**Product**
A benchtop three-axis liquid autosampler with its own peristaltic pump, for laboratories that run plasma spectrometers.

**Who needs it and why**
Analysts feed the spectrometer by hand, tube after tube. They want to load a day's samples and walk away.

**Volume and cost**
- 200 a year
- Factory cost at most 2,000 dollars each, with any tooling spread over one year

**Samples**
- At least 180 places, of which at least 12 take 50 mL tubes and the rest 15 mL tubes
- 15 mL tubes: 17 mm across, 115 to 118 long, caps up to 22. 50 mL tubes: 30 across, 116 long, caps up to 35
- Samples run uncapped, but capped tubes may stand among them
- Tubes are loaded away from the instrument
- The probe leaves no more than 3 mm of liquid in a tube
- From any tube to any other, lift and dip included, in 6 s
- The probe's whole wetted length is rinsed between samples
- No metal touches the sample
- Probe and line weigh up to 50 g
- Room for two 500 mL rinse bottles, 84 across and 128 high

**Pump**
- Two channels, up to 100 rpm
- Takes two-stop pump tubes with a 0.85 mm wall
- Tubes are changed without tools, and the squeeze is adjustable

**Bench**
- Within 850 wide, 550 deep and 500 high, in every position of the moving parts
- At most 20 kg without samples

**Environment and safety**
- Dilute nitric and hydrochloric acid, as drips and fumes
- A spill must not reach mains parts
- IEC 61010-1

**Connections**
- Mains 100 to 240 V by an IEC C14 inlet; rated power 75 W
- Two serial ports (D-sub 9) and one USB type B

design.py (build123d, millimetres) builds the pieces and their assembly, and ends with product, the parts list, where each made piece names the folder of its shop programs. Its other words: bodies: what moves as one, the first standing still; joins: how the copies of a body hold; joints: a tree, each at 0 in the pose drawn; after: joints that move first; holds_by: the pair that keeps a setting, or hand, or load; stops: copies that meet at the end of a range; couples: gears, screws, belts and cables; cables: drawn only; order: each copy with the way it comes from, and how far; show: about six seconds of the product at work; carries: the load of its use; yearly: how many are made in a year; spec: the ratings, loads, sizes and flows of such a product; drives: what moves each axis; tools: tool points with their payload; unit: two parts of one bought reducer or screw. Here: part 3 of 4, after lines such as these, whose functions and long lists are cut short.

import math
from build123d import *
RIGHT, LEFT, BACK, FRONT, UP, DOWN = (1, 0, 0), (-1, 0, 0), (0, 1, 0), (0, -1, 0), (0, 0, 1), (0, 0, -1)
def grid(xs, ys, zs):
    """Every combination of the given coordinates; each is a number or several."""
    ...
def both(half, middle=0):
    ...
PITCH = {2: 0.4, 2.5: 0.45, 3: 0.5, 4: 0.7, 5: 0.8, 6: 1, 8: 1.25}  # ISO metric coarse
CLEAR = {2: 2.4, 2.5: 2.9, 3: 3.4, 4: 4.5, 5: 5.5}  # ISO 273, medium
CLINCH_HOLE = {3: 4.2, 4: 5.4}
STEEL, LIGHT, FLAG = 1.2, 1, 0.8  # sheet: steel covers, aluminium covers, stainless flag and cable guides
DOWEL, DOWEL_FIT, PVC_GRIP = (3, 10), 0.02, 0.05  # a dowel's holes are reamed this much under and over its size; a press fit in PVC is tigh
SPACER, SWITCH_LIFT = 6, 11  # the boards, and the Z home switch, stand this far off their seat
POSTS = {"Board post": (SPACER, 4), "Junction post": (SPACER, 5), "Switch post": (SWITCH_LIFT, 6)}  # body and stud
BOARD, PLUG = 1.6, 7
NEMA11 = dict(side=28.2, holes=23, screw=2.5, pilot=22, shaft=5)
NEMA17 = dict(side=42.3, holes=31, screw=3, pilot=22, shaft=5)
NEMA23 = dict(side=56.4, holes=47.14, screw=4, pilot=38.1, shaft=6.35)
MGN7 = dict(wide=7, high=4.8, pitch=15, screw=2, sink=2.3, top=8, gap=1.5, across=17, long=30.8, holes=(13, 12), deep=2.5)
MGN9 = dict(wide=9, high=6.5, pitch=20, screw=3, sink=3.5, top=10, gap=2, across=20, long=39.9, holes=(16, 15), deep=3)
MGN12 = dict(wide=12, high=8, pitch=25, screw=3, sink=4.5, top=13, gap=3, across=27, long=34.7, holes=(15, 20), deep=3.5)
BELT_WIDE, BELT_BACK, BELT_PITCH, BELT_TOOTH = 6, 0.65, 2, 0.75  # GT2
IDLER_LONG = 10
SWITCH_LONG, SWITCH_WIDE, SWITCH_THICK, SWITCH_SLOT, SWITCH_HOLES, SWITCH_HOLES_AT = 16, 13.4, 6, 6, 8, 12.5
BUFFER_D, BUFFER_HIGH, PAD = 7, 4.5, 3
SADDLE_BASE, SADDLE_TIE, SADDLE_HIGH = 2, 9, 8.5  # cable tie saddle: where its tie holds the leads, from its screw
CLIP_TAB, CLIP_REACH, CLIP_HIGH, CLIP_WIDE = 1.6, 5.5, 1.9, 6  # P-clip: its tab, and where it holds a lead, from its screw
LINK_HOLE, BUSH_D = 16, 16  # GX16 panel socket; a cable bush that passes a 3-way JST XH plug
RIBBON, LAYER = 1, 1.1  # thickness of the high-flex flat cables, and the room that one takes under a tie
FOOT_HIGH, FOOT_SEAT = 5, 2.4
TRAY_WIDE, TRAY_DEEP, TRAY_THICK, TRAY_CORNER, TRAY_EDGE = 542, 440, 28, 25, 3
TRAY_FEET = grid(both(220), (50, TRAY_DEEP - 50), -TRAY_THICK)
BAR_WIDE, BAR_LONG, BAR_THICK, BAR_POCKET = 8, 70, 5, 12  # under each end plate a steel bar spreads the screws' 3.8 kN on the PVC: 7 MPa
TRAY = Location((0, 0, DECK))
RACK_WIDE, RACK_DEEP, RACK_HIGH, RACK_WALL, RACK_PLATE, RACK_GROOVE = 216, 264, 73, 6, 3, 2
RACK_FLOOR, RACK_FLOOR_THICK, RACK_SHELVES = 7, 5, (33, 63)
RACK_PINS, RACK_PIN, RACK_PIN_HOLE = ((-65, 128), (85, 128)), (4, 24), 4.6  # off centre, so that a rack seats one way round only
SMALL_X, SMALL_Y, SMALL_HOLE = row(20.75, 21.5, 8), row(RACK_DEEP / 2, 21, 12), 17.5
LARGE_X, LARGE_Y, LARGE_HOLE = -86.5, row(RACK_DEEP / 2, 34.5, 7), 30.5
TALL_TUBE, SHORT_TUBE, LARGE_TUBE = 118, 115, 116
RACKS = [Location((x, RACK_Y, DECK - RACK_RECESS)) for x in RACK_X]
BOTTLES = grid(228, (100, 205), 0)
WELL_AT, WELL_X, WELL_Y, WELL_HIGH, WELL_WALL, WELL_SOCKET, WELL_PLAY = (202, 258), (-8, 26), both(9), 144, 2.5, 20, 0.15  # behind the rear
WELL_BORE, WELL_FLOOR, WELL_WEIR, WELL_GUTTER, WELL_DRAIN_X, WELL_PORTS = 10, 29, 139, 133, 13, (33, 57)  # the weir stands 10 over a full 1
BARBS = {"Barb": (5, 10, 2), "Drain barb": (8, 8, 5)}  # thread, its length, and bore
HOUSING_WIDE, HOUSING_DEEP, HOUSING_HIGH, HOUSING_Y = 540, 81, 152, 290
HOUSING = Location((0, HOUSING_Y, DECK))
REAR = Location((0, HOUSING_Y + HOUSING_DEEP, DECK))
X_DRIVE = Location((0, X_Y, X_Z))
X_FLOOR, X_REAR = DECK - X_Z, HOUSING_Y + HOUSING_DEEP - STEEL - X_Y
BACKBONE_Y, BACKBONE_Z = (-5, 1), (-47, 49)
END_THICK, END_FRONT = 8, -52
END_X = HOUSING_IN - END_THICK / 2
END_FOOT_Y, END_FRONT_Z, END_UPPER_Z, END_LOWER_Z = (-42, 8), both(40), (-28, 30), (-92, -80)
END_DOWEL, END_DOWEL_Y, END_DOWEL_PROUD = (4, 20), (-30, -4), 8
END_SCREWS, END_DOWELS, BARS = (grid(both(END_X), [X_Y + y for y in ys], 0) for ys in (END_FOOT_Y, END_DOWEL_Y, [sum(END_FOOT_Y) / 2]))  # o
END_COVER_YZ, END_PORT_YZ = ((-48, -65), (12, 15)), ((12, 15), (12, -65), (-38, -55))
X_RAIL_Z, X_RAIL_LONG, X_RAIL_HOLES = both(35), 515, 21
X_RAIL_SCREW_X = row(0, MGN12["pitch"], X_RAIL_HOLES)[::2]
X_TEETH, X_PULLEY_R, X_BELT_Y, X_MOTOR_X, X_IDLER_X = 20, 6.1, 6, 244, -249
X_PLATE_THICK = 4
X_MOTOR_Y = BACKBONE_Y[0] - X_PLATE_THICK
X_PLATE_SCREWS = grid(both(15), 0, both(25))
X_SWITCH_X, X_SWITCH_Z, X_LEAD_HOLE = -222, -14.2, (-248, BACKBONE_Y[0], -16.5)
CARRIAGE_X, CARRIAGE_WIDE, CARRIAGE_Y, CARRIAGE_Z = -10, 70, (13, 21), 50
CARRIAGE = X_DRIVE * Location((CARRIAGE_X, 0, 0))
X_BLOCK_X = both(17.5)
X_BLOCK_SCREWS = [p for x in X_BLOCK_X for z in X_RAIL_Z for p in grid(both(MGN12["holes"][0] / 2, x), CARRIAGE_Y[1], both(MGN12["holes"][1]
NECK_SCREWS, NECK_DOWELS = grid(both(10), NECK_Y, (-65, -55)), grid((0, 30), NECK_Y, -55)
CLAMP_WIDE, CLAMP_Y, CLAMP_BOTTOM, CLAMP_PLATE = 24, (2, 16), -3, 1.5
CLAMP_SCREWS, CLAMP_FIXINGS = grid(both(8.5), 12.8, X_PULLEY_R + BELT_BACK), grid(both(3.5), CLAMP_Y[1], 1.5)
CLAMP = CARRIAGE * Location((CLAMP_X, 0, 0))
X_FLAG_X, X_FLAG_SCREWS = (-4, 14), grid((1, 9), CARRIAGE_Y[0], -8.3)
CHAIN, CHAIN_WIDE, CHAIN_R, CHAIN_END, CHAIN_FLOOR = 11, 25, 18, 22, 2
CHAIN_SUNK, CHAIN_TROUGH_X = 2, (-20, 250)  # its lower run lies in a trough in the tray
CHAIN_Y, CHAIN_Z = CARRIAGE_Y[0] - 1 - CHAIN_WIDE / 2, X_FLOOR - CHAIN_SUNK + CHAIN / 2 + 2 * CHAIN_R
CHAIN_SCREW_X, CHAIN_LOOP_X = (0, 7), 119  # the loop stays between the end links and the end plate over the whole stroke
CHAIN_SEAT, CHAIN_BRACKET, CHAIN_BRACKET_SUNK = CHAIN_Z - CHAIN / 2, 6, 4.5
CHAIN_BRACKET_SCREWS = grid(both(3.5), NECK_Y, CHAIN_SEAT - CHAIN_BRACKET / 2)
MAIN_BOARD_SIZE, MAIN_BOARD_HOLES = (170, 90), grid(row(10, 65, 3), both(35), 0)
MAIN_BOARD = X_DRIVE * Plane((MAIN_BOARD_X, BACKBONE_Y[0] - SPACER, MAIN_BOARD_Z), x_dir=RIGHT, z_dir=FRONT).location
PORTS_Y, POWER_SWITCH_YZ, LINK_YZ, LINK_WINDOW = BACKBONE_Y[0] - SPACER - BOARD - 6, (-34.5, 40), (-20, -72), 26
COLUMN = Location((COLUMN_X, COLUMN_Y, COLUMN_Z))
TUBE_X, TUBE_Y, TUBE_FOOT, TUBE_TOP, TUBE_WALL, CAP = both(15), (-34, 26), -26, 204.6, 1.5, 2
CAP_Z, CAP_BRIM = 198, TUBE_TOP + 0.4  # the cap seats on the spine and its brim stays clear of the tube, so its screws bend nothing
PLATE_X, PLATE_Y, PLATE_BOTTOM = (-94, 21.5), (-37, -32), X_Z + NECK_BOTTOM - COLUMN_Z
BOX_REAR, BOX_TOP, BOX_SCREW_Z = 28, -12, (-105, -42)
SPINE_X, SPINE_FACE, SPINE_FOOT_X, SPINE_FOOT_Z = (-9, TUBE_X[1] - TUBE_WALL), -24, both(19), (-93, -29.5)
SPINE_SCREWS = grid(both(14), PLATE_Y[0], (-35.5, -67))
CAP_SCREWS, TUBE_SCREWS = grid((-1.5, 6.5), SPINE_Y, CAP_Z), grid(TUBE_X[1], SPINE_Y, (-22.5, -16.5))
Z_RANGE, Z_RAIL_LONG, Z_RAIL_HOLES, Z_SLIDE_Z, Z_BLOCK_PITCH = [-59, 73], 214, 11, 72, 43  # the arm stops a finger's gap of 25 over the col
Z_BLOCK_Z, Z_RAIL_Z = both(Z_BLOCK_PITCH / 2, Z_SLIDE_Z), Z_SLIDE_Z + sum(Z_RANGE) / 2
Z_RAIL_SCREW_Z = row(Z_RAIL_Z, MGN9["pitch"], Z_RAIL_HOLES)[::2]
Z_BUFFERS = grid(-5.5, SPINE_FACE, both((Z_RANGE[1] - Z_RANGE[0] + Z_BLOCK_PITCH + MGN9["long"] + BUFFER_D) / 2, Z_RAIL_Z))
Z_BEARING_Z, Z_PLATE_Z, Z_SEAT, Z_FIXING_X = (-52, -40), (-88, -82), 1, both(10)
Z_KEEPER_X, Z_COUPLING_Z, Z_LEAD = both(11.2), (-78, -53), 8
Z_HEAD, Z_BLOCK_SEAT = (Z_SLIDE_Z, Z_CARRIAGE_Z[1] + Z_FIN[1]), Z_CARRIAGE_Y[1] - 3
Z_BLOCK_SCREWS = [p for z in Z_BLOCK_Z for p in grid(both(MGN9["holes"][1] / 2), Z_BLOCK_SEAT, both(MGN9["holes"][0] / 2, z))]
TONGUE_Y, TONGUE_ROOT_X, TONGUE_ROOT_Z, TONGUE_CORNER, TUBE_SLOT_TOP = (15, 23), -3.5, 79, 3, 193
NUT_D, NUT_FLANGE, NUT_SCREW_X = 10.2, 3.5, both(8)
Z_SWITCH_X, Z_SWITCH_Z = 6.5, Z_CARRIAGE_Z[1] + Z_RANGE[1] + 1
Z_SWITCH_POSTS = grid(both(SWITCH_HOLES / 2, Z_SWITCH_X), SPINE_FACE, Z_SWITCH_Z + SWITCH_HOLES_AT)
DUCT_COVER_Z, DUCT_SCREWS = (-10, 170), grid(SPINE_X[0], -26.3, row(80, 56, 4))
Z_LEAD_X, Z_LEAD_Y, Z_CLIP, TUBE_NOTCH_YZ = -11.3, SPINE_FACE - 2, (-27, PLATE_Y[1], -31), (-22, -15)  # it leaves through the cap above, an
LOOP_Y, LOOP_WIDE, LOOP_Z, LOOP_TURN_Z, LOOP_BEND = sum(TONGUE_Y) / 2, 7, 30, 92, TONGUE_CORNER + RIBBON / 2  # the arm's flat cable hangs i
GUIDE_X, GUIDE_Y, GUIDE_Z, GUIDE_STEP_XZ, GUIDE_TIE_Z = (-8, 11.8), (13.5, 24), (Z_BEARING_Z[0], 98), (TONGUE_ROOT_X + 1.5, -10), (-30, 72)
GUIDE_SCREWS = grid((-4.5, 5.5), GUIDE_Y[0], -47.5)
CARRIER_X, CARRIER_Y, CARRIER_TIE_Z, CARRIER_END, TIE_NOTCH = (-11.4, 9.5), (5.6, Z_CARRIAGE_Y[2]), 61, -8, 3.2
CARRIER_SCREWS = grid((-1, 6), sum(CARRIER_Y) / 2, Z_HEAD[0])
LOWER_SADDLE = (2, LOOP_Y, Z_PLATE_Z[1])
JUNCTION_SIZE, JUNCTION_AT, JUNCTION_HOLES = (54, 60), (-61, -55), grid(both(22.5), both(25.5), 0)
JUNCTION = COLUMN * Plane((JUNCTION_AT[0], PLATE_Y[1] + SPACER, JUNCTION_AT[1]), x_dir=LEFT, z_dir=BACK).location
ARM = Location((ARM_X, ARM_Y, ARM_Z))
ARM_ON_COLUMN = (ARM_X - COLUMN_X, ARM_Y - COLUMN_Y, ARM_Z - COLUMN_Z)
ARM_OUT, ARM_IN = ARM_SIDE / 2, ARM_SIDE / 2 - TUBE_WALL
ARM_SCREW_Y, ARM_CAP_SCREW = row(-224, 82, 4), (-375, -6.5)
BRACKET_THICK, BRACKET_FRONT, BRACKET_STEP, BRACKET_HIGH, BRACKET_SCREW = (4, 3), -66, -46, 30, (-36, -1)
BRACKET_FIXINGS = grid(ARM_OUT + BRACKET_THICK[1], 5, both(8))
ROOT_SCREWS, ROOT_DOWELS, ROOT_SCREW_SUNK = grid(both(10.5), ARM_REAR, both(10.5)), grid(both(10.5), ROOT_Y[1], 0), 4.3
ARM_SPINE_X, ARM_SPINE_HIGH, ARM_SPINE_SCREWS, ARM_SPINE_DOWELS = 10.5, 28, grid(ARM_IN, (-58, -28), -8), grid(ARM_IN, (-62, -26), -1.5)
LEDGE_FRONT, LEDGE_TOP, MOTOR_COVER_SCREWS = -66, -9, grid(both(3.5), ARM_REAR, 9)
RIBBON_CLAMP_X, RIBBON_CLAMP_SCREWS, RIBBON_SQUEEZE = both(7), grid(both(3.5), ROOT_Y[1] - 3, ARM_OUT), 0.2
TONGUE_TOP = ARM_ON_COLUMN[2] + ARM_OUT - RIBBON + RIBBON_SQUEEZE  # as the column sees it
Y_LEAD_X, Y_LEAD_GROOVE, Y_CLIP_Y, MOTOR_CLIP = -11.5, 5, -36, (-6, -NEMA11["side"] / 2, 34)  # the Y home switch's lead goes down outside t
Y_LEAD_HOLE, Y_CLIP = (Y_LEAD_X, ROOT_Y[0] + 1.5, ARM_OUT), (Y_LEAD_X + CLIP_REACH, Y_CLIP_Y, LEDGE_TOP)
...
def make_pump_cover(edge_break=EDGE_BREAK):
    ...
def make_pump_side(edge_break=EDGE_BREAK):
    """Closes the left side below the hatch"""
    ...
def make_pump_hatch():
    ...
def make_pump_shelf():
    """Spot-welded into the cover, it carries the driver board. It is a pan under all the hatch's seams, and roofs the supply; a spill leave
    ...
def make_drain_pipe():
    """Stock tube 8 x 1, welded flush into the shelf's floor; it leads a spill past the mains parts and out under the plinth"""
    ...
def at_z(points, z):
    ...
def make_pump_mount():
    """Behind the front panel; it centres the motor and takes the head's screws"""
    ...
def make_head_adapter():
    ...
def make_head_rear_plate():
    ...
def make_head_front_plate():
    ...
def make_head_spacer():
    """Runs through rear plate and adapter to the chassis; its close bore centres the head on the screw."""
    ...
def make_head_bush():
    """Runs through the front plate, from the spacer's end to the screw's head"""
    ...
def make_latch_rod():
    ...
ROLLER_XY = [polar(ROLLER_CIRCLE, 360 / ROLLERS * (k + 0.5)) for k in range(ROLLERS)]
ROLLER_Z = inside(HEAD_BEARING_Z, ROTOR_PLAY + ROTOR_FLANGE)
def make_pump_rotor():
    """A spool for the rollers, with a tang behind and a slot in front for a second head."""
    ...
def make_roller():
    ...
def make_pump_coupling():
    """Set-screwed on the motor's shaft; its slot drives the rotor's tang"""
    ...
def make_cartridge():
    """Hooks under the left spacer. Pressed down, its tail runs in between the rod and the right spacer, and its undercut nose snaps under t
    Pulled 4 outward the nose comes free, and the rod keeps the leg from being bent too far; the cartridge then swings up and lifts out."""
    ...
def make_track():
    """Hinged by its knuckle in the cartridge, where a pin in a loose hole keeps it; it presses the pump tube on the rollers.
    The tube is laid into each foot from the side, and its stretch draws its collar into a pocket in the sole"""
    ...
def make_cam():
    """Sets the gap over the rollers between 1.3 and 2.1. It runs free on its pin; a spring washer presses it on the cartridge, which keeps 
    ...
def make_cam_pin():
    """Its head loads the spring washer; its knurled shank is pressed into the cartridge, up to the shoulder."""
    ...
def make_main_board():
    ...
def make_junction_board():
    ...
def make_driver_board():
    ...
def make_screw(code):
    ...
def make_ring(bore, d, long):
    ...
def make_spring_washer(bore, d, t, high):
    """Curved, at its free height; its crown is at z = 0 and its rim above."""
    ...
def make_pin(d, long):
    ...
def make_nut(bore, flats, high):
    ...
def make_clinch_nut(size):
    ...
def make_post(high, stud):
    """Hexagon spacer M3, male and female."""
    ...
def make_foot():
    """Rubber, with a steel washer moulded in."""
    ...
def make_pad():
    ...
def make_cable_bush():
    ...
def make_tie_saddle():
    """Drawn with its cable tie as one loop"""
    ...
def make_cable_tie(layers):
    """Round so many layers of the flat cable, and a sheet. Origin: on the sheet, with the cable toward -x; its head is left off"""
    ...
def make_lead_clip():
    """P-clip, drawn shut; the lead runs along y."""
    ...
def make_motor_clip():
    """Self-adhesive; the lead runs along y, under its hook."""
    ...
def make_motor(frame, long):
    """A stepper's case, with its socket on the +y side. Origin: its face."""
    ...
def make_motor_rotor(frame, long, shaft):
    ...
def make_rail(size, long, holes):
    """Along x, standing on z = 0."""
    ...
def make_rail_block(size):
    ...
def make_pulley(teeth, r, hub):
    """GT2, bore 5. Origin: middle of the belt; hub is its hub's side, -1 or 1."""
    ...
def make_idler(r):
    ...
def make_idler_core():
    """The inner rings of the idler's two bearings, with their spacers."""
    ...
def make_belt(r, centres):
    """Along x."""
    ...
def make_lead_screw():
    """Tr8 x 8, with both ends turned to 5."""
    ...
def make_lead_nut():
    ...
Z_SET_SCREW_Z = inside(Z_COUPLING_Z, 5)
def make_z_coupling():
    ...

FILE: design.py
def make_home_switch():
    """Slotted optical switch, lying on z = 0; the slot opens toward +x at the origin."""
    with BuildPart() as switch:
        block((-SWITCH_LONG, 0), both(SWITCH_WIDE / 2), (0, SWITCH_THICK))
        block((-SWITCH_SLOT, 0), both(SWITCH_SLOT / 2), (0, SWITCH_THICK), Mode.SUBTRACT)
        drill(grid(-SWITCH_HOLES_AT, switch_holes(0), 0), UP, 3.2, SWITCH_THICK)
    return switch.part


def make_chain_end():
    """End link of the drag chain, along x, standing on z = 0; the clip at its tail grips the flat harness."""
    tail, mouth = both(CHAIN_END / 2)
    with BuildPart() as link:
        block((tail, mouth), both(CHAIN_WIDE / 2), (0, CHAIN))
        block((tail + 3, mouth), both(10), (CHAIN_FLOOR, CHAIN), Mode.SUBTRACT)
        block((tail, mouth), both(8), both(RIBBON / 2 + 0.1, CHAIN / 2), Mode.SUBTRACT)
        drill(grid(CHAIN_SCREW_X, 0, 0), UP, CLEAR[3], CHAIN_FLOOR)
    return link.part


def make_rocker_switch():
    with BuildPart() as switch:
        block(both(9.5), both(6.35), (-11, 0))
        block(both(10.5), both(7.5), (0, 2))
        for x in both(3.5):
            block(both(0.4, x), both(2.4), (-17, -11))
        with BuildSketch(Plane.XZ):
            outline([(-8.3, 2), (8.3, 2), (8.3, 5), (-8.3, 3)])
        extrude(amount=5, both=True)
    return switch.part


def make_link_socket():
    """GX16; the panel's outer face is z = 0."""
    with BuildPart() as socket:
        turned([(0, -12), (5, -12), (5, -8), (8, -8), (8, 0), (9.5, 0), (9.5, 1.5), (7.5, 1.5), (7.5, 7), (6.3, 7), (6.3, 1), (0, 1)])
    return socket.part


def make_link_plug():
    with BuildPart() as plug:
        turned([(0, 1), (6.25, 1), (6.25, 7), (7.5, 7), (7.5, 2), (9, 2), (9, 10), (7.5, 10), (7.5, 22), (5, 28), (5, 35), (0, 35)])
    return plug.part


def make_stop_button():
    """The panel's outer face is z = 0; the terminals are at the rear."""
    r = STOP_D / 2
    with BuildPart() as button:
        turned([(0, -STOP_DEEP), (r - 1, -STOP_DEEP), (r - 1, -10), (r, -10), (r, 0), (14.5, 0), (14.5, 3), (10, 3), (10, 13), (15, 15), (15, 22, 3), (0, 25)])
    return button.part


def make_mains_inlet():
    with BuildPart() as inlet:
        with BuildSketch():
            RectangleRounded(31, 52, 2)
            SlotOverall(49, 12)
            with Locations(*grid(INLET_SCREWS, 0, 0)):
                Circle(CLEAR[3] / 2, mode=Mode.SUBTRACT)
        extrude(amount=3)
        with BuildSketch():
            RectangleRounded(*INLET_BODY[:2], 1.5)
        extrude(amount=-INLET_BODY[2])
        with BuildSketch(Plane.XY.offset(3)):
            outline([(-12, -21), (12, -21), (12, -9), (7.5, -4.5), (-7.5, -4.5), (-12, -9)])
        extrude(amount=-17, mode=Mode.SUBTRACT)
        for x, y in ((-7, -15), (7, -15), (0, -11)):
            block(both(1, x), both(2, y), (-14, 1))
        block(both(10), (-2, 5), (3, 4))  # fuse drawer
        block(both(9), (9, 21), (3, 7))  # rocker
    return inlet.part


def make_inlet_boot():
    """Drawn at its free size. Stretched over the inlet's body, it roofs the terminals; the wires leave by a mouth underneath. Origin: the inlet's"""
    wall, stretch, rim, end = 2, 1.4, -4, -42
    wide, high, deep = INLET_BODY[0] - stretch, INLET_BODY[1] - stretch, INLET_BODY[2]
    with BuildPart() as boot:
        with BuildSketch(Plane.XY.offset(rim)):
            RectangleRounded(wide + 2 * wall, high + 2 * wall, 0.8 + wall)
        extrude(amount=end - rim)
        with BuildSketch(Plane.XY.offset(rim)):
            RectangleRounded(wide, high, 0.8)
        extrude(amount=end + wall - rim, mode=Mode.SUBTRACT)
        with BuildSketch(across_y(-high / 2)):
            window(both(10), (end + 5, -deep - 3), 3)
        extrude(amount=wall, mode=Mode.SUBTRACT)
    return boot.part


def make_corner_seal():
    """A bead of sealant in an open corner of the shelf. Origin: the corner's outside"""
    t = STEEL
    with BuildPart() as seal:
        block((0, 2 * t), (0, 2 * t), (0, SHELF_LIP))
        with BuildSketch(Plane.XY.offset(2 * t)):
            outline([(t, t), (7, t), (t, 7)])
        extrude(amount=SHELF_LIP - 2 * t)
    return seal.part


def make_supply():
    wide, long, high = SUPPLY_SIZE
    with BuildPart() as supply:
        block(both(wide / 2), both(long / 2), (0, high))
        block((-wide / 2 + 2, wide / 2), (long / 2 - 14, long / 2), (6, high), Mode.SUBTRACT)
        block((-36, 12), (long / 2 - 13, long / 2 - 1), (6, 18))  # terminals L, N, earth, -V, +V
        drill(SUPPLY_SCREWS, UP, 3, 3.5)
    return supply.part


def make_earth_lug():
    with BuildPart() as lug:
        with BuildSketch():
            Circle(4)
            window((0, LUG_LONG), both(2.5))
            Circle(2.15, mode=Mode.SUBTRACT)
        extrude(amount=LUG)
    return lug.part


def make_barb(size, long, bore):
    r, shoulder = bore / 2, size / 2 + 1.5
    with BuildPart() as barb:
        turned([(r, -long), (size / 2, -long), (size / 2, 0), (shoulder, 0), (shoulder, 3), (r + 0.7, 3), (r + 0.7, 7), (r + 1.2, 7), (r + 0.5, 11), (r, 11)])
    return barb.part


def make_probe():
    (tip, top), (low, high), r = PROBE_Z, COLLAR_Z, PROBE_D / 2
    with BuildPart() as probe:
        turned([(0.5, tip), (0.8, tip), (r, tip + 3), (r, low), (COLLAR_D / 2, low), (COLLAR_D / 2, high), (r, high), (r, top), (0.5, top)])
    return probe.part


def thread_rings(r, heights, proud):
    """The thread on a neck, as rings"""
    return [p for z in heights for p in ((r, z - proud), (r + proud, z - proud / 3), (r + proud, z + proud / 3), (r, z + proud))]


def make_tube(d, long, cone, rings=()):
    r, wall = d / 2, 0.9
    with BuildPart() as tube:
        turned([(0, 0), (2, 0), (r, cone), *thread_rings(r, rings, 0.75), (r, long), (r - wall, long), (r - wall, cone + 0.2), (1.3, wall), (0, wall)])
    return tube.part


def make_cap(d, bore, high, top, skirt=0):
    """Origin: on the tube's rim; skirt is the bore over the tube's thread."""
    with BuildPart() as cap:
        turned([(0, 0), (bore / 2, 0), (bore / 2, top - high), (d / 2, top - high), (d / 2, top - 0.8), (d / 2 - 0.8, top), (0, top)])
        if skirt:
            drill([(0, 0, -2)], DOWN, skirt, high)
    return cap.part


def make_bottle():
    r, neck, high, wall = 42, 29.5, 128, 1
    with BuildPart() as bottle:
        turned([(0, 0), (r, 0, 7), (r, 102, 9), (neck + 1, 107, 2), (neck + 1, 110), (neck, 110.5), *thread_rings(neck, (113, 118, 123), 1.2), (neck, high), (neck - 1.5, high),
                (neck - 1.5, 106.5, 2), (r - wall, 101.3, 8), (r - wall, wall, 6), (0, wall)])
    return bottle.part


# ---- Where the copies stand

def seats(frame, points, way):
    return [frame * facing(p, way) for p in points]


def laid(frame, origin, along, up):
    return frame * Plane(origin, x_dir=along, z_dir=up).location


def sides(frame, x, points):
    """Screws that go in from the left and from the right."""
    return seats(frame, [(-x, *p) for p in points], RIGHT) + seats(frame, [(x, *p) for p in points], LEFT)


def rack_places(rack, columns, rows):
    return [RACKS[rack] * Location((SMALL_X[c], SMALL_Y[r], RACK_FLOOR + RACK_FLOOR_THICK)) for c in columns for r in rows]


# The racks are filled like a chessboard, since neighbouring caps would touch
EVEN, ODD = range(0, 8, 2), range(1, 8, 2)
ORANGE = rack_places(0, EVEN, range(0, 12, 2)) + rack_places(0, [3], [11]) + rack_places(1, ODD, range(1, 12, 2))
BLUE = rack_places(0, ODD, range(1, 11, 2)) + rack_places(0, (1, 5, 7), [11]) + rack_places(1, EVEN, range(0, 12, 2))
OPEN, CAPPED = ([RACKS[rack] * Location((LARGE_X, LARGE_Y[r], RACK_FLOOR + RACK_FLOOR_THICK)) for r in rows] for rack, rows in ((0, (0, 1, 2, 3, 5, 6)), (1, (0, 2, 4, 6))))

WELL = TRAY * Location((*WELL_AT, -WELL_SOCKET))
WELL_BARBS = seats(WELL, grid(WELL_X[1], 0, WELL_PORTS), LEFT)
X_MOTOR = laid(X_DRIVE, (X_MOTOR_X, X_MOTOR_Y, 0), UP, BACK) * Rotation(0, 0, 180)
X_PULLEY, X_IDLER = (laid(X_DRIVE, (x, X_BELT_Y, 0), DOWN, BACK) for x in (X_MOTOR_X, X_IDLER_X))
Z_MOTOR = laid(COLUMN, (0, 0, Z_PLATE_Z[0]), BACK, UP)
Y_MOTOR = laid(ARM, (0, 0, ARM_OUT), LEFT, DOWN)
Y_PULLEY, Y_IDLER = (laid(ARM, (0, y, Y_BELT_Z), LEFT, DOWN) for y in (0, Y_IDLER_Y))
SLIDER = ARM * Location((PROBE_X, PROBE_Y, 0))
PUMP_MOTOR = HEAD * Location((0, 0, -STEEL - MOUNT))
ROTOR = HEAD * Rotation(0, 0, ROTOR_ANGLE)
KNUCKLES, CAMS = ([HEAD * Location((*xy, z + lift)) for z in CARTRIDGE_Z] for xy, lift in ((KNUCKLE_XY, 0), (CAM_XY, CAM_PLAY)))
PUMP_REAR = PUMP * Location((0, PUMP_DEEP, 0))

LINKS = [laid(X_DRIVE, (-HOUSING_WIDE / 2, *LINK_YZ), FRONT, LEFT), laid(PUMP_REAR, (PUMP_LINK_XZ[0], 0, PUMP_LINK_XZ[1]), LEFT, BACK)]
INLET = laid(PUMP_REAR, (INLET_XZ[0], 0, INLET_XZ[1]), LEFT, BACK)
STOP = laid(PUMP, (STOP_XZ[0], 0, STOP_XZ[1]), RIGHT, FRONT)
EARTH = laid(PUMP_REAR, (EARTH_XZ[0], 0, EARTH_XZ[1]), LEFT, FRONT)
BONDS = [laid(PUMP, SHELF_STUD, UP, FRONT), laid(PUMP, HATCH_STUD, BACK, RIGHT)]
# The inlet's earth lies lowest, under a nut of its own; the supply's and the cover's follow, and the hatch's hangs on the cover's stud
LUGS = [stud * Location((0, 0, STEEL + EARTH_WASHER + z), (0, 0, turn)) for stud, z, turn in (
    (EARTH, 0, 0), (EARTH, LUG + EARTH_NUT, 180), (EARTH, 2 * LUG + EARTH_NUT, 270), (BONDS[0], 0, 0), (BONDS[0], LUG, 270), (BONDS[1], 0, 0))]
SUPPLY = PUMP * Location((0, SUPPLY_Y, STEEL))
SHELF_CORNERS = [laid(PUMP, corner, along, UP) for corner, along in zip(grid(both(PUMP_IN), SHELF_Y, SHELF_Z[0]), (RIGHT, FRONT, BACK, LEFT))]
CHAIN_ENDS = [X_DRIVE * Location((0, CHAIN_Y, X_FLOOR - CHAIN_SUNK)), CARRIAGE * Location((0, CHAIN_Y, CHAIN_SEAT))]
HOME_SWITCHES = [laid(X_DRIVE, (X_SWITCH_X, BACKBONE_Y[1], X_SWITCH_Z), RIGHT, BACK), laid(COLUMN, (Z_SWITCH_X, SPINE_FACE + SWITCH_LIFT, Z_SWITCH_Z), DOWN, BACK), laid(ARM, (Y_SWITCH_X, Y_SWITCH_Y, LEDGE_TOP), FRONT, UP)]
SWITCH_LEAD = ((-SWITCH_LONG, 0, SWITCH_THICK / 2), RIGHT)
POWER_SWITCH = laid(X_DRIVE, (-HOUSING_WIDE / 2, *POWER_SWITCH_YZ), UP, LEFT)
SADDLE, CLIPS = laid(COLUMN, LOWER_SADDLE, LEFT, UP), [laid(COLUMN, Z_CLIP, UP, BACK), laid(ARM, Y_CLIP, LEFT, UP)]
GUIDE_TIES, CARRIER_TIE = seats(COLUMN, grid(GUIDE_X[1] - FLAG, LOOP_Y, GUIDE_TIE_Z), DOWN), laid(COLUMN, (CARRIER_X[0] + FLAG, LOOP_Y, CARRIER_TIE_Z), LEFT, UP)
BUFFERS = seats(COLUMN, Z_BUFFERS, FRONT) + seats(ARM, Y_BUFFERS, RIGHT)
RAISED = lambda z: Location((0, 0, z))

# Each kind of screw: its standard, and where its heads sit. Set screws, and screws in metal on the moving links, go in with medium thread-locker.
SCREWS = {
    "Foot screw": ("ISO7380 M4x12", seats(TRAY, moved(TRAY_FEET, (0, 0, -FOOT_SEAT)), UP)),
    "End plate screw": ("ISO4762 M4x30", seats(TRAY, at_z(END_SCREWS, BAR_POCKET - BAR_THICK - TRAY_THICK), UP)),
    "Backbone screw": ("ISO4762 M4x16", seats(X_DRIVE, grid(both(END_X), BACKBONE_Y[0], END_FRONT_Z), BACK)),
    "X rail screw": ("ISO4762 M3x8", seats(X_DRIVE, grid(X_RAIL_SCREW_X, MGN12["high"] - MGN12["sink"], X_RAIL_Z), FRONT)),
    "X motor screw": ("ISO10642 M3x8", seats(X_MOTOR, grid(motor_holes(NEMA17), motor_holes(NEMA17), X_PLATE_THICK), DOWN)),
    "X tension screw": ("ISO4762 M3x10", seats(X_DRIVE, moved(X_PLATE_SCREWS, (X_MOTOR_X, X_MOTOR_Y, 0)), BACK)),
    "Pulley set screw": ("ISO4026 M3x4", seats(X_PULLEY, [(6, 0, -7)], LEFT) + seats(Y_PULLEY, [(6, 0, 7)], LEFT)),
    "Idler screw": ("ISO7380 M3x16", seats(X_IDLER, [(0, 0, IDLER_LONG / 2)], DOWN) + seats(Y_IDLER, [(0, 0, -IDLER_LONG / 2)], UP)),  # they clamp the cores only
    "Switch screw": ("ISO7380 M3x10", [s for switch in HOME_SWITCHES for s in seats(switch, grid(-SWITCH_HOLES_AT, switch_holes(0), SWITCH_THICK), DOWN)]),
    "X block screw": ("ISO4762 M3x8", seats(CARRIAGE, moved(X_BLOCK_SCREWS, (0, -3, 0)), FRONT)),
    "Belt block screw": ("ISO10642 M3x10", seats(CLAMP, [(x, CARRIAGE_Y[1], z) for x, _, z in CLAMP_FIXINGS], FRONT)),
    "Belt plate screw": ("ISO4762 M3x8", seats(CLAMP, moved(CLAMP_SCREWS, (0, 0, CLAMP_PLATE)), DOWN)),
    "Flag screw": ("ISO7380 M3x5", seats(CARRIAGE, moved(X_FLAG_SCREWS, (0, -FLAG, 0)), BACK)),
    "Chain bracket screw": ("ISO4762 M3x16", seats(CARRIAGE, moved(CHAIN_BRACKET_SCREWS, (0, -CHAIN_BRACKET_SUNK, 0)), FRONT)),
    "Chain screw": ("ISO7380 M3x8", [s for end in CHAIN_ENDS for s in seats(end, grid(CHAIN_SCREW_X, 0, CHAIN_FLOOR), DOWN)]),
    "Board screw": ("ISO7380 M3x5", [s for board, holes in ((MAIN_BOARD, MAIN_BOARD_HOLES), (JUNCTION, JUNCTION_HOLES), (DRIVER, DRIVER_HOLES)) for s in seats(board, at_z(holes, BOARD), DOWN)]),
    "Panel screw": ("ISO7380 M3x6", seats(REAR, grid(both(END_X), 0, [z - X_FLOOR for z in END_UPPER_Z + END_LOWER_Z]), FRONT)),
    "Port panel screw": ("ISO7380 M3x6", seats(X_DRIVE, [(-HOUSING_WIDE / 2, *p) for p in END_PORT_YZ], RIGHT)),
    "Housing screw": ("ISO7380 M3x6", seats(X_DRIVE, [(-HOUSING_WIDE / 2, *END_COVER_YZ[0])], RIGHT) + seats(X_DRIVE, [(HOUSING_WIDE / 2, *p) for p in END_COVER_YZ], LEFT)),
    "Neck screw": ("ISO4762 M4x16", seats(COLUMN, from_carriage(NECK_SCREWS, PLATE_Y[1]), FRONT)),
    "Spine screw": ("ISO10642 M4x12", seats(COLUMN, SPINE_SCREWS, BACK)),
    "Z drive screw": ("ISO4762 M3x10", seats(COLUMN, grid(Z_FIXING_X, PLATE_Y[1] + 3.3, (sum(Z_BEARING_Z) / 2, sum(Z_PLATE_Z) / 2)), BACK)),
    "Z rail screw": ("ISO4762 M3x8", seats(COLUMN, grid(0, SPINE_FACE + MGN9["high"] - MGN9["sink"], Z_RAIL_SCREW_Z), FRONT)),
    "Z motor screw": ("ISO4762 M3x10", seats(COLUMN, grid(motor_holes(NEMA17), motor_holes(NEMA17), Z_PLATE_Z[1]), DOWN)),
    "Bearing keeper": ("ISO7380 M4x8", seats(COLUMN, grid(Z_KEEPER_X, 0, Z_BEARING_Z[1]), DOWN)),
    "Z set screw": ("ISO4026 M4x6", seats(COLUMN, grid(8, 0, Z_SET_SCREW_Z), LEFT)),
    "Z block screw": ("ISO4762 M3x8", seats(COLUMN, Z_BLOCK_SCREWS, FRONT)),
    "Nut screw": ("ISO4762 M3x10", seats(COLUMN, grid(NUT_SCREW_X, 0, Z_HEAD[1] + NUT_FLANGE), DOWN)),
    "Carrier screw": ("ISO7380 M3x5", seats(COLUMN, moved(CARRIER_SCREWS, (0, 0, -FLAG)), UP)),
    "Guide screw": ("ISO7380 M3x5", seats(COLUMN, moved(GUIDE_SCREWS, (0, FLAG, 0)), FRONT)),
    "Tube screw": ("ISO7380 M3x8", seats(COLUMN, TUBE_SCREWS, LEFT)),
    "Buffer screw": ("ISO7380 M3x8", [b * RAISED(BUFFER_HIGH) for b in BUFFERS]),
    "Saddle screw": ("ISO7380 M3x6", [SADDLE * RAISED(SADDLE_BASE)]),
    "Clip screw": ("ISO7380 M3x6", [clip * RAISED(CLIP_TAB) for clip in CLIPS]),
    "Lead cover screw": ("ISO4762 M2x5", seats(COLUMN, moved(DUCT_SCREWS, (-FLAG, 0, 0)), RIGHT)),
    "Cap screw": ("ISO10642 M3x16", seats(COLUMN, at_z(CAP_SCREWS, CAP_BRIM + CAP), DOWN)),
    "Carriage cover screw": ("ISO7380 M2.5x6", sides(COLUMN * Location((sum(PLATE_X) / 2, 0, 0)), (PLATE_X[1] - PLATE_X[0]) / 2 + LIGHT, [(sum(PLATE_Y) / 2, z) for z in BOX_SCREW_Z])),
    "Root screw": ("ISO4762 M4x12", seats(ARM, moved(ROOT_SCREWS, (0, -ROOT_SCREW_SUNK, 0)), FRONT)),
    "Cable clamp screw": ("ISO7380 M3x6", seats(ARM, moved(RIBBON_CLAMP_SCREWS, (0, 0, CLAMP_PLATE)), DOWN)),
    "Bracket screw": ("ISO7380 M3x16", seats(ARM, [(ARM_OUT + BRACKET_THICK[1], *BRACKET_SCREW)], LEFT)),
    "Bracket fixing": ("ISO10642 M3x8", seats(ARM, BRACKET_FIXINGS, LEFT)),
    "Arm spine screw": ("ISO10642 M3x10", seats(ARM, ARM_SPINE_SCREWS, LEFT)),
    "Y rail screw": ("ISO4762 M2x6", seats(ARM, grid(ARM_SPINE_X - MGN7["high"] + MGN7["sink"], Y_RAIL_SCREW_Y, Y_RAIL_Z), RIGHT)),
    "Y tension screw": ("ISO7380 M3x6", seats(ARM, grid(ARM_IN - 2, Y_IDLER_Y, Y_IDLER_SCREW_Z), LEFT)),
    "Y motor screw": ("ISO4762 M2.5x10", seats(ARM, grid(motor_holes(NEMA11), motor_holes(NEMA11), 24.5 - ARM_OUT), UP)),
    "Slider screw": ("ISO4762 M2x12", seats(ARM, grid(SLIDER_X[0] - Y_FLAG, SLIDER_SCREW_Y, SLIDER_SCREW_Z), RIGHT)),
    "Arm screw": ("ISO7380 M3x5", seats(ARM, grid(ARM_OUT, ARM_SCREW_Y, 0), LEFT)),
    "Arm cap screw": ("ISO10642 M2x6", seats(ARM, [(-ARM_OUT, *ARM_CAP_SCREW)], RIGHT)),
    "Motor cover screw": ("ISO7380 M3x6", seats(ARM, moved(MOTOR_COVER_SCREWS, (0, LIGHT, 0)), FRONT)),
    "Plinth screw": ("ISO7380 M4x40", seats(PUMP, at_z(PUMP_FEET, -PLINTH_THICK - FOOT_SEAT), UP)),
    "Pump cover screw": ("ISO7380 M3x6", sides(PUMP, PUMP_OUT, PUMP_SCREW_YZ)),
    "Hatch screw": ("ISO7380 M3x5", sides(PUMP, PUMP_OUT, HATCH_SCREW_YZ)),
    "Supply screw": ("ISO7380 M3x4", seats(SUPPLY, at_z(SUPPLY_SCREWS, -STEEL), UP)),  # the supply takes 3 of screw at most
    "Inlet screw": ("ISO7380 M3x8", seats(INLET, grid(INLET_SCREWS, 0, 3), DOWN)),
    "Pump motor screw": ("ISO4762 M4x12", seats(PUMP_MOTOR, grid(motor_holes(NEMA23), motor_holes(NEMA23), -5), UP)),
    "Adapter screw": ("ISO10642 M3x12", seats(HEAD, at_z(ADAPTER_SCREW_XY, ADAPTER), DOWN)),
    "Head screw": ("ISO4762 M3x45", seats(HEAD, at_z(HEAD_SCREW_XY, HEAD_SCREW_Z), DOWN)),
    "Coupling set screw": ("ISO4026 M4x5", seats(ROTOR, [(NEMA23["shaft"] / 2 + 4.5, 0, COUPLING_SCREW_Z)], LEFT)),
}


def screws(name):
    code, places = SCREWS[name]
    screw = make_screw(code)
    return [place * screw for place in places]


def each(places, piece):
    return [place * piece for place in places]


if __name__ == "__main__":
    assembly = Compound(children=[
        TRAY * make_tray(),  # Tray-1
        *each(seats(TRAY, TRAY_FEET, DOWN) + seats(PUMP, at_z(PUMP_FEET, -PLINTH_THICK), DOWN), make_foot()),  # Foot
        *each([r * Location((*p, RACK_FLOOR + RACK_FLOOR_THICK - RACK_PIN[1])) for r in RACKS for p in RACK_PINS], make_pin(*RACK_PIN)),  # Rack pin
        *each(seats(TRAY, at_z(END_DOWELS, END_DOWEL_PROUD), UP), make_pin(*END_DOWEL)),  # Tray dowel
        *each(seats(TRAY, at_z(BARS, BAR_POCKET - TRAY_THICK), DOWN), make_clamp_bar()),  # Clamp bar
        *each([r * turn for r in RACKS for turn in (Location(), Location((0, RACK_DEEP, 0), (0, 0, 180)))], make_rack_wall()),  # Rack wall
        *each([r * RAISED(RACK_FLOOR) for r in RACKS], make_rack_floor()),  # Rack floor
        *each([r * RAISED(z) for r in RACKS for z in RACK_SHELVES], make_rack_plate()),  # Rack plate
        *each(ORANGE, make_tube(17, TALL_TUBE, 22)),  # Tall tube
        *each([p * RAISED(TALL_TUBE) for p in ORANGE], make_cap(22, 17, 11, 1)),  # Orange cap
        *each(BLUE, make_tube(17, SHORT_TUBE, 21)),  # Short tube
        *each([p * RAISED(SHORT_TUBE) for p in BLUE], make_cap(21, 17, 11.5, 1)),  # Blue cap
        *each(CAPPED + OPEN, make_tube(30, LARGE_TUBE, 16, (107.5, 111.5))),  # Large tube
        *each([p * RAISED(LARGE_TUBE) for p in CAPPED], make_cap(35, 30, 14, 2.5, 31.6)),  # Large cap
        *each(seats(TRAY, BOTTLES, DOWN), make_bottle()),  # Bottle
        WELL * make_rinse_well(),  # Rinse well-1
        WELL_BARBS[0] * make_barb(*BARBS["Barb"]),  # Barb-1
        WELL_BARBS[1] * make_barb(*BARBS["Drain barb"]),  # Drain barb-1

        HOUSING * make_housing_cover(),  # Housing cover-1
        REAR * make_upper_panel(),  # Upper panel-1
        REAR * make_lower_panel(),  # Lower panel-1
        X_DRIVE * make_port_panel(),  # Port panel-1
        POWER_SWITCH * make_rocker_switch(),  # Power switch-1
        *each(LINKS, make_link_socket()),  # Link socket
        *each([link * RAISED(-STEEL - 3) for link in LINKS], make_nut(LINK_HOLE, 19, 3)),  # Socket nut
        *each(LINKS, make_link_plug()),  # Link plug
        *each(seats(MAIN_BOARD, at_z(MAIN_BOARD_HOLES, -SPACER), DOWN), make_post(*POSTS["Board post"])),  # Board post
        MAIN_BOARD * make_main_board(),  # Main board-1
        *each([X_DRIVE * Location((x, 0, 0)) for x in both(END_X)], make_end_plate()),  # End plate
        *each([X_DRIVE * facing((x, sum(CARRIAGE_Y) / 2, 0), way) for x, way in zip(both(END_X - END_THICK / 2), (RIGHT, LEFT))], make_pad()),  # End pad
        X_DRIVE * make_backbone(),  # Backbone-1
        *each(seats(X_DRIVE, grid(0, 0, X_RAIL_Z), FRONT), make_rail(MGN12, X_RAIL_LONG, X_RAIL_HOLES)),  # X rail
        *each(seats(CARRIAGE, [(x, 0, z) for z in X_RAIL_Z for x in X_BLOCK_X], FRONT), make_rail_block(MGN12)),  # X block
        X_DRIVE * Location((X_MOTOR_X, X_MOTOR_Y, 0)) * make_x_motor_plate(),  # X motor plate-1
        X_MOTOR * make_motor(NEMA17, 40),  # X motor-1
        X_MOTOR * make_motor_rotor(NEMA17, 40, 20),  # X motor rotor-1
        X_PULLEY * make_pulley(X_TEETH, X_PULLEY_R, -1),  # X pulley-1
        X_IDLER * make_idler(X_PULLEY_R),  # X idler-1
        X_IDLER * make_idler_core(),  # X idler core-1
        laid(X_DRIVE, ((X_MOTOR_X + X_IDLER_X) / 2, X_BELT_Y, 0), RIGHT, BACK) * make_belt(X_PULLEY_R, X_MOTOR_X - X_IDLER_X),  # X belt-1
        *each(HOME_SWITCHES, make_home_switch()),  # Home switch
        CARRIAGE * make_x_carriage(),  # X carriage-1
        CLAMP * make_belt_block(),  # Belt block-1
        CLAMP * RAISED(X_PULLEY_R + BELT_BACK) * make_belt_plate(),  # Belt plate-1
        CARRIAGE * make_x_flag(),  # X flag-1
        CARRIAGE * make_chain_bracket(),  # Chain bracket-1
        *each(CHAIN_ENDS, make_chain_end()),  # Chain end
        X_DRIVE * facing(X_LEAD_HOLE, BACK) * make_cable_bush(),  # Cable bush-1
        *each(seats(CARRIAGE, moved(NECK_DOWELS, (0, -6, 0)), FRONT), make_pin(*DOWEL)),  # Neck dowel

        COLUMN * make_column_plate(),  # Column plate-1
        *each(seats(COLUMN, JUNCTION_POSTS, FRONT), make_post(*POSTS["Junction post"])),  # Junction post
        JUNCTION * make_junction_board(),  # Junction board-1
        COLUMN * make_column_spine(),  # Column spine-1
        laid(COLUMN, (0, SPINE_FACE, Z_RAIL_Z), UP, BACK) * make_rail(MGN9, Z_RAIL_LONG, Z_RAIL_HOLES),  # Z rail-1
        *each([laid(COLUMN, (0, SPINE_FACE, z), UP, BACK) for z in Z_BLOCK_Z], make_rail_block(MGN9)),  # Z block
        *each(seats(COLUMN, Z_SWITCH_POSTS, FRONT), make_post(*POSTS["Switch post"])),  # Switch post
        *each(BUFFERS, make_ring(3.1, BUFFER_D, BUFFER_HIGH)),  # Buffer
        SADDLE * make_tie_saddle(),  # Tie saddle-1
        COLUMN * make_lead_cover(),  # Lead cover-1
        *each(CLIPS, make_lead_clip()),  # Lead clip
        COLUMN * make_z_bearing_block(),  # Z bearing block-1
        COLUMN * RAISED(Z_BEARING_Z[1] - 5) * make_ring(8.6, 16, 5),  # Lower bearing outer-1
        COLUMN * RAISED(Z_BEARING_Z[1] - 5) * make_ring(5, 8.5, 5),  # Lower bearing inner-1
        COLUMN * RAISED(CAP_Z) * make_ring(7, 11, 5),  # Upper bearing outer-1
        COLUMN * RAISED(CAP_Z) * make_ring(5, 6.9, 5),  # Upper bearing inner-1
        COLUMN * make_z_motor_plate(),  # Z motor plate-1
        Z_MOTOR * make_motor(NEMA17, 34),  # Z motor-1
        COLUMN * RAISED(Z_PLATE_Z[0]) * make_motor_rotor(NEMA17, 34, 22),  # Z motor rotor-1
        COLUMN * make_z_coupling(),  # Z coupling-1
        COLUMN * RAISED(Z_COUPLING_Z[1]) * make_z_spacer(),  # Z spacer-1
        COLUMN * make_lead_screw(),  # Lead screw-1
        COLUMN * RAISED(Z_HEAD[1]) * make_lead_nut(),  # Lead nut-1
        COLUMN * make_z_carriage(),  # Z carriage-1
        COLUMN * make_cable_guide(),  # Cable guide-1
        COLUMN * make_cable_carrier(),  # Cable carrier-1
        *each([CARRIER_TIE, GUIDE_TIES[0]], make_cable_tie(1)),  # Cable tie
        GUIDE_TIES[1] * make_cable_tie(2),  # Loop tie-1
        COLUMN * make_column_tube(),  # Column tube-1
        COLUMN * make_column_cap(),  # Column cap-1
        COLUMN * make_carriage_cover(),  # Carriage cover-1

        ARM * make_arm_bracket(),  # Arm bracket-1
        ARM * make_root_block(),  # Root block-1
        *each(seats(ARM, moved(ROOT_DOWELS, (0, -DOWEL[1] / 2, 0)), FRONT), make_pin(*DOWEL)),  # Root dowel
        *each(seats(ARM, moved(ARM_SPINE_DOWELS, (-0.3, 0, 0)), RIGHT), make_pin(*DOWEL)),  # Spine dowel
        ARM * make_cable_clamp(),  # Cable clamp-1
        laid(ARM, MOTOR_CLIP, RIGHT, FRONT) * make_motor_clip(),  # Motor clip-1
        ARM * make_arm_spine(),  # Arm spine-1
        laid(ARM, (ARM_SPINE_X, Y_RAIL_Y, Y_RAIL_Z), BACK, LEFT) * make_rail(MGN7, Y_RAIL_LONG, Y_RAIL_HOLES),  # Y rail-1
        laid(ARM, (ARM_SPINE_X, Y_BLOCK_Y, Y_RAIL_Z), BACK, LEFT) * make_rail_block(MGN7),  # Y block-1
        Y_MOTOR * make_motor(NEMA11, 40),  # Y motor-1
        Y_MOTOR * make_motor_rotor(NEMA11, 40, 20),  # Y motor rotor-1
        Y_PULLEY * make_pulley(Y_TEETH, Y_PULLEY_R, 1),  # Y pulley-1
        ARM * Location((0, Y_IDLER_Y, 0)) * make_idler_block(),  # Idler block-1
        Y_IDLER * make_idler(Y_PULLEY_R),  # Y idler-1
        Y_IDLER * make_idler_core(),  # Y idler core-1
        laid(ARM, (0, Y_IDLER_Y / 2, Y_BELT_Z), BACK, UP) * make_belt(Y_PULLEY_R, -Y_IDLER_Y),  # Y belt-1
        SLIDER * make_slider(),  # Slider-1
        ARM * make_y_flag(),  # Y flag-1
        SLIDER * make_probe_gland(),  # Probe gland-1
        SLIDER * make_probe(),  # Probe-1
        ARM * make_arm_shell(),  # Arm shell-1
        ARM * make_arm_cap(),  # Arm cap-1
        ARM * make_motor_cover(),  # Motor cover-1

        PUMP * make_plinth(),  # Plinth-1
        PUMP * make_pump_chassis(),  # Pump chassis-1
        PUMP * make_pump_cover(),  # Pump cover-1

        PUMP * make_pump_side(),  # Pump side-1
        PUMP * make_pump_hatch(),  # Pump hatch-1
        PUMP * make_pump_shelf(),  # Pump shelf-1
        PUMP * Location((*DRAIN_XY, 0)) * make_drain_pipe(),  # Drain pipe-1
        *each(SHELF_CORNERS, make_corner_seal()),  # Corner seal
        *each([s * Rotation(180, 0, 0) for s in sides(PUMP, CHASSIS_X - STEEL, PUMP_SCREW_YZ) + seats(INLET, grid(INLET_SCREWS, 0, -STEEL), DOWN)], make_clinch_nut(3)),  # Chassis nut
        *each([s * Rotation(180, 0, 0) for s in sides(PUMP, PUMP_IN - STEEL, HATCH_SCREW_YZ)], make_clinch_nut(3)),  # Shelf nut
        *each(seats(PUMP, at_z(PUMP_FEET, STEEL), DOWN), make_clinch_nut(4)),  # Floor nut
        *each(seats(DRIVER, at_z(DRIVER_HOLES, -DRIVER_LIFT), DOWN), make_ring(3, CLINCH_HOLE[3], DRIVER_LIFT)),  # Shelf post
        DRIVER * make_driver_board(),  # Driver board-1
        SUPPLY * make_supply(),  # Supply-1
        INLET * make_mains_inlet(),  # Mains inlet-1
        INLET * make_inlet_boot(),  # Inlet boot-1
        STOP * make_stop_button(),  # Stop button-1
        STOP * RAISED(-STEEL - 3) * make_nut(STOP_D, 27, 3),  # Stop nut-1
        EARTH * make_pin(4, 15),  # Earth stud-1
        *each(BONDS, make_pin(4, 8)),  # Bonding stud
        *each([stud * RAISED(STEEL) for stud in (EARTH, *BONDS)], make_ring(4.3, 8, EARTH_WASHER)),  # Earth washer
        *each(LUGS, make_earth_lug()),  # Earth lug
        *each([LUGS[k] * RAISED(LUG) for k in (0, 2, 4, 5)], make_nut(4, 7, EARTH_NUT)),  # Earth nut
        HEAD * make_pump_mount(),  # Pump mount-1
        PUMP_MOTOR * make_motor(NEMA23, 56),  # Pump motor-1
        ROTOR * RAISED(-STEEL - MOUNT) * make_motor_rotor(NEMA23, 56, 21),  # Pump motor rotor-1
        ROTOR * make_pump_coupling(),  # Pump coupling-1
        HEAD * make_head_adapter(),  # Head adapter-1
        HEAD * make_head_rear_plate(),  # Head rear plate-1
        HEAD * make_head_front_plate(),  # Head front plate-1
        *each([HEAD * RAISED(z) for z in (HEAD_BEARING_Z[0] - 6, HEAD_BEARING_Z[1])], make_ring(11.6, 19, 6)),  # Head bearing outer
        *each([HEAD * RAISED(z) for z in (HEAD_BEARING_Z[0] - 6, HEAD_BEARING_Z[1])], make_ring(8, 11.5, 6)),  # Head bearing inner
        ROTOR * make_pump_rotor(),  # Pump rotor-1
        *each(seats(ROTOR, at_z(ROLLER_XY, ROLLER_Z[0] + 0.2), DOWN), make_roller()),  # Roller
        *each(seats(ROTOR, at_z(ROLLER_XY, ROLLER_Z[0] - ROTOR_FLANGE), DOWN), make_pin(3, 22)),  # Roller pin
        *each(seats(HEAD, at_z(HEAD_SCREW_XY, 0), DOWN), make_head_spacer()),  # Head spacer
        *each(seats(HEAD, at_z(HEAD_SCREW_XY, 0), DOWN), make_head_bush()),  # Head bush
        HEAD * Location((*LATCH_XY, HEAD_REAR)) * make_latch_rod(),  # Latch rod-1
        *each([HEAD * RAISED(z) for z in CARTRIDGE_Z], make_cartridge()),  # Cartridge
        *each([knuckle * Rotation(0, 0, -TRACK_DROP) * Location((*KNUCKLE_XY, 0)).inverse() for knuckle in KNUCKLES], make_track()),  # Track
        *each(seats(HEAD, grid(CARTRIDGE_LEFT, KNUCKLE_XY[1], [z + CARTRIDGE / 2 for z in CARTRIDGE_Z]), LEFT), make_pin(*KEEPER)),  # Keeper pin
        *each(CAMS, make_cam()),  # Cam
        *each([cam * RAISED(CAM_PIN_HEAD) for cam in CAMS], make_spring_washer(*CAM_WASHER)),  # Cam washer
        *each(CAMS, make_cam_pin()),  # Cam pin

        *screws("Foot screw"),  # Foot screw
        *screws("End plate screw"),  # End plate screw
        *screws("Backbone screw"),  # Backbone screw
        *screws("X rail screw"),  # X rail screw
        *screws("X motor screw"),  # X motor screw
        *screws("X tension screw"),  # X tension screw
        *screws("Pulley set screw"),  # Pulley set screw
        *screws("Idler screw"),  # Idler screw
        *screws("Switch screw"),  # Switch screw
        *screws("X block screw"),  # X block screw
        *screws("Belt block screw"),  # Belt block screw
        *screws("Belt plate screw"),  # Belt plate screw
        *screws("Flag screw"),  # Flag screw
        *screws("Chain bracket screw"),  # Chain bracket screw
        *screws("Chain screw"),  # Chain screw
        *screws("Board screw"),  # Board screw
        *screws("Panel screw"),  # Panel screw
        *screws("Port panel screw"),  # Port panel screw
        *screws("Housing screw"),  # Housing screw
        *screws("Neck screw"),  # Neck screw
        *screws("Spine screw"),  # Spine screw
        *screws("Z drive screw"),  # Z drive screw
        *screws("Z rail screw"),  # Z rail screw
        *screws("Z motor screw"),  # Z motor screw
        *screws("Bearing keeper"),  # Bearing keeper
        *screws("Z set screw"),  # Z set screw
        *screws("Z block screw"),  # Z block screw
        *screws("Nut screw"),  # Nut screw
        *screws("Carrier screw"),  # Carrier screw
        *screws("Guide screw"),  # Guide screw
        *screws("Tube screw"),  # Tube screw
        *screws("Buffer screw"),  # Buffer screw
        *screws("Saddle screw"),  # Saddle screw
        *screws("Clip screw"),  # Clip screw
        *screws("Lead cover screw"),  # Lead cover screw
        *screws("Cap screw"),  # Cap screw
        *screws("Carriage cover screw"),  # Carriage cover screw
        *screws("Root screw"),  # Root screw
        *screws("Cable clamp screw"),  # Cable clamp screw
        *screws("Bracket screw"),  # Bracket screw
        *screws("Bracket fixing"),  # Bracket fixing
        *screws("Arm spine screw"),  # Arm spine screw
        *screws("Y rail screw"),  # Y rail screw
        *screws("Y tension screw"),  # Y tension screw
        *screws("Y motor screw"),  # Y motor screw
        *screws("Slider screw"),  # Slider screw
        *screws("Arm screw"),  # Arm screw
        *screws("Arm cap screw"),  # Arm cap screw
        *screws("Motor cover screw"),  # Motor cover screw
        *screws("Plinth screw"),  # Plinth screw
        *screws("Pump cover screw"),  # Pump cover screw
        *screws("Hatch screw"),  # Hatch screw
        *screws("Supply screw"),  # Supply screw
        *screws("Inlet screw"),  # Inlet screw
        *screws("Pump motor screw"),  # Pump motor screw
        *screws("Adapter screw"),  # Adapter screw
        *screws("Head screw"),  # Head screw
        *screws("Coupling set screw"),  # Coupling set screw
    ])


# ---- The product

def made(folder, material, finish, **more):
    return {"folder": folder, "material": material, "finish": finish, **more}


def bought(name, material, finish, grams, **more):
    return {"bought": name, "material": material, "finish": finish, "grams": grams, **more}


def thread(size, start, way, long, male=False, pitch=None):
    return {"male": male, "d": size, "pitch": pitch or PITCH[size], "from": list(start), "to": list(Vector(start) + Vector(way) * long)}


def motor_threads(frame):
    return [thread(frame["screw"], p, DOWN, 5) for p in grid(motor_holes(frame), motor_holes(frame), 0)]


def block_threads(size):
    return [thread(size["screw"], p, DOWN, size["deep"]) for p in grid(both(size["holes"][0] / 2), both(size["holes"][1] / 2), size["top"])]


def copies(name, *numbers):
    """The given copies of a piece, or all of a kind of screw."""
    return [f"{name}-{k}" for k in numbers or range(1, len(SCREWS[name][1]) + 1)]


def first(name, count):
    return copies(name, *range(1, count + 1))


def ones(*names):
    return [f"{name}-1" for name in names]


def spot(frame, point=(0, 0, 0)):
    return list((frame * Location(point)).position)


def put(names, way=None, travel=40, **more):
    return {"put": [names] if isinstance(names, str) else names, **({"from": list(way), "travel": travel} if way else {}), **more}


def group(name, *steps):
    return {"group": name, "steps": list(steps)}


def run(body, frame, *points):
    """Way points of a cable: each a place in the frame, and its heading."""
    return [[body, spot(frame, p), list((Vector(spot(frame, way)) - frame.position).normalized())] for p, way in points]


def cable(d, finish, *runs):
    return {"d": d, "finish": finish, "through": [point for part in runs for point in part]}


def socket(sockets, name, way, aside=0):
    """Where a lead enters (way DOWN) or leaves (way UP) its plug on a board."""
    x, y = sockets[name]
    return (x + aside, y, BOARD + PLUG), way


def at_lug(k, way):
    """Where a wire enters (way LEFT) or leaves (way RIGHT) its ring terminal."""
    return run("frame", LUGS[k], ((LUG_LONG, 0, 1.3), way))


def through_clip(body, clip):
    """Where a lead enters and leaves a P-clip."""
    return run(body, clip, *((p, BACK) for p in grid(CLIP_REACH, both(CLIP_WIDE / 2), CLIP_HIGH)))


def motor_socket(frame, long):
    return (0, frame["side"] / 2 + 6.5, 5 - long), FRONT


def column_loop(aside):
    """One branch of the arm's flat cable, which is bent only flatwise and never folded: through the saddle, up the guide, over and down to the rolling loop, up the carrier, and along the tongue's top through the clamp."""
    y, r, low, high, gap = LOOP_Y + aside, LOOP_BEND, LOWER_SADDLE[2] + SADDLE_HIGH, TONGUE_TOP + RIBBON / 2, LAYER - RIBBON / 2
    rising, moving, side, clamp = GUIDE_X[1] - FLAG - gap, CARRIER_X[0] + FLAG + gap, TONGUE_ROOT_X + RIBBON / 2, ARM_ON_COLUMN[0] + RIBBON_CLAMP_X[0] - 0.5
    hanging = rising - LAYER
    roll = (hanging - moving) / 2
    return (run("column", COLUMN, ((-22, y, low), RIGHT), ((rising - 6, y, low), RIGHT), ((rising, y, low + 6), UP), ((rising, y, LOOP_TURN_Z), UP), ((rising - r, y, LOOP_TURN_Z + r), LEFT),
                ((rising - 2 * r, y, LOOP_TURN_Z), DOWN), ((hanging, y, GUIDE_TIE_Z[1] + 2), DOWN), ((hanging, y, LOOP_Z), DOWN), ((hanging - roll, y, LOOP_Z - roll), LEFT))
            + run("arm", COLUMN, ((moving, y, LOOP_Z), UP), ((moving, y, CARRIER_TIE_Z + 2), UP), ((side, y, TONGUE_ROOT_Z), UP), ((side, y, high - r), UP), ((side - r, y, high), LEFT),
                  ((clamp, y, high), LEFT), ((clamp - r, y, high + r), UP)))


ALU, SHEET, SHEET_ALU, STAINLESS, TURNED, PVDF = "aluminium 6061-T6", "steel DC01", "aluminium 5052-H32", "stainless steel 304", "stainless steel 303", "PVDF"
WHITE, DARK, SATIN, BRIGHT = "#eef0f4 paint", "#33373a plastic", "aluminium", "stainless steel"
RACK, IVORY, GREY, BLACK, FROSTED = "#e8e9f5 plastic", "#f1f3f3 plastic", "#aeb6b2 plastic", "black plastic", "#d3dbe0 plastic"
X_MOTOR_NAME, Z_MOTOR_NAME = "stepper motor NEMA 17 x 40, 1.8 deg, 24 V drive, 1.2 A, 0.4 N m", "stepper motor NEMA 17 x 34, 1.8 deg, 24 V drive, 1.0 A, 0.3 N m"
Y_MOTOR_NAME, PUMP_MOTOR_NAME = "stepper motor NEMA 11 x 40, 1.8 deg, 24 V drive, 0.67 A, 0.1 N m", "stepper motor NEMA 23 x 56, 1.8 deg, 24 V drive, 1.5 A, 1.1 N m"
X_GUIDE, Z_GUIDE, Y_GUIDE = "linear guide MGN12, rail 515 with two C blocks", "linear guide MGN9, rail 214 with two H blocks", "linear guide MGN7, rail 272 with one H block"
X_IDLER_NAME, Y_IDLER_NAME = "GT2 idler 12.2 on two shielded ball bearings", "GT2 idler 9.7 on two shielded ball bearings"
LEAD_SCREW_NAME = "lead screw Tr8x8 x 268 with preloaded PVDF nut"
TALL_NAME, SHORT_NAME, LARGE_NAME = "centrifuge tube 15 mL, 17 x 118, with screw cap", "centrifuge tube 15 mL, 17 x 115, with screw cap", "centrifuge tube 50 mL, 30 x 116, with screw cap"
SCREW_FINISH = {"Head screw": "brass", "Arm screw": "blackened steel", "Bracket screw": "blackened steel", "Pump cover screw": "blackened steel"}
TUBES = {"Tall tube": ORANGE, "Short tube": BLUE, "Large tube": CAPPED + OPEN}
CAPS = {"Orange cap": ("Tall tube", ORANGE), "Blue cap": ("Short tube", BLUE), "Large cap": ("Large tube", CAPPED)}

PIECES = {
    "Tray": made("tray", "PVC", DARK),
    "Clamp bar": made("clamp_bar", STAINLESS, BRIGHT),
    "Rack wall": made("rack_wall", "acrylic", RACK),
    "Rack floor": made("rack_floor", "acrylic", RACK),
    "Rack plate": made("rack_plate", "acrylic", RACK),
    "Rinse well": made("rinse_well", "PP", FROSTED),
    "Housing cover": made("housing_cover", SHEET, WHITE),
    "Upper panel": made("upper_panel", SHEET, WHITE),
    "Lower panel": made("lower_panel", SHEET, WHITE),
    "Port panel": made("port_panel", SHEET, WHITE),
    "End plate": made("end_plate", ALU, SATIN),
    "Backbone": made("backbone", ALU, SATIN),
    "X motor plate": made("x_motor_plate", ALU, SATIN),
    "X carriage": made("x_carriage", ALU, SATIN),
    "Belt block": made("belt_block", ALU, SATIN),
    "Belt plate": made("belt_plate", STAINLESS, BRIGHT),
    "X flag": made("x_flag", STAINLESS, BRIGHT),
    "Chain bracket": made("chain_bracket", ALU, SATIN),
    "Column plate": made("column_plate", ALU, WHITE),
    "Column spine": made("column_spine", ALU, SATIN),
    "Lead cover": made("lead_cover", STAINLESS, BRIGHT),
    "Z bearing block": made("z_bearing_block", ALU, SATIN),
    "Z motor plate": made("z_motor_plate", ALU, SATIN),
    "Z spacer": made("z_spacer", TURNED, BRIGHT),
    "Z carriage": made("z_carriage", ALU, SATIN),
    "Cable guide": made("cable_guide", STAINLESS, BRIGHT),
    "Cable carrier": made("cable_carrier", STAINLESS, BRIGHT),
    "Column tube": made("column_tube", "aluminium 6063-T6", WHITE),
    "Column cap": made("column_cap", ALU, WHITE),
    "Carriage cover": made("carriage_cover", SHEET_ALU, WHITE),
    "Arm bracket": made("arm_bracket", ALU, SATIN),
    "Root block": made("root_block", ALU, WHITE),
    "Cable clamp": made("cable_clamp", STAINLESS, BRIGHT),
    "Arm spine": made("arm_spine", ALU, SATIN),
    "Idler block": made("idler_block", ALU, SATIN),
    "Slider": made("slider", PVDF, IVORY),
    "Y flag": made("y_flag", STAINLESS, BRIGHT),
    "Probe gland": made("probe_gland", PVDF, IVORY, threads=[thread(GLAND_D, (0, 0, GLAND_Z[0] + GLAND_NOSE), UP, GLAND_THREAD, male=True)]),
    "Arm shell": made("arm_shell", "aluminium 6063-T6", WHITE),
    "Arm cap": made("arm_cap", ALU, WHITE),
    "Motor cover": made("motor_cover", SHEET_ALU, WHITE),
    "Plinth": made("plinth", "PVC", DARK),
    "Pump chassis": made("pump_chassis", SHEET, WHITE),
    "Pump cover": made("pump_cover", SHEET, WHITE),
    "Pump side": made("pump_side", SHEET, WHITE),
    "Pump hatch": made("pump_hatch", SHEET, WHITE),
    "Pump shelf": made("pump_shelf", SHEET, WHITE),
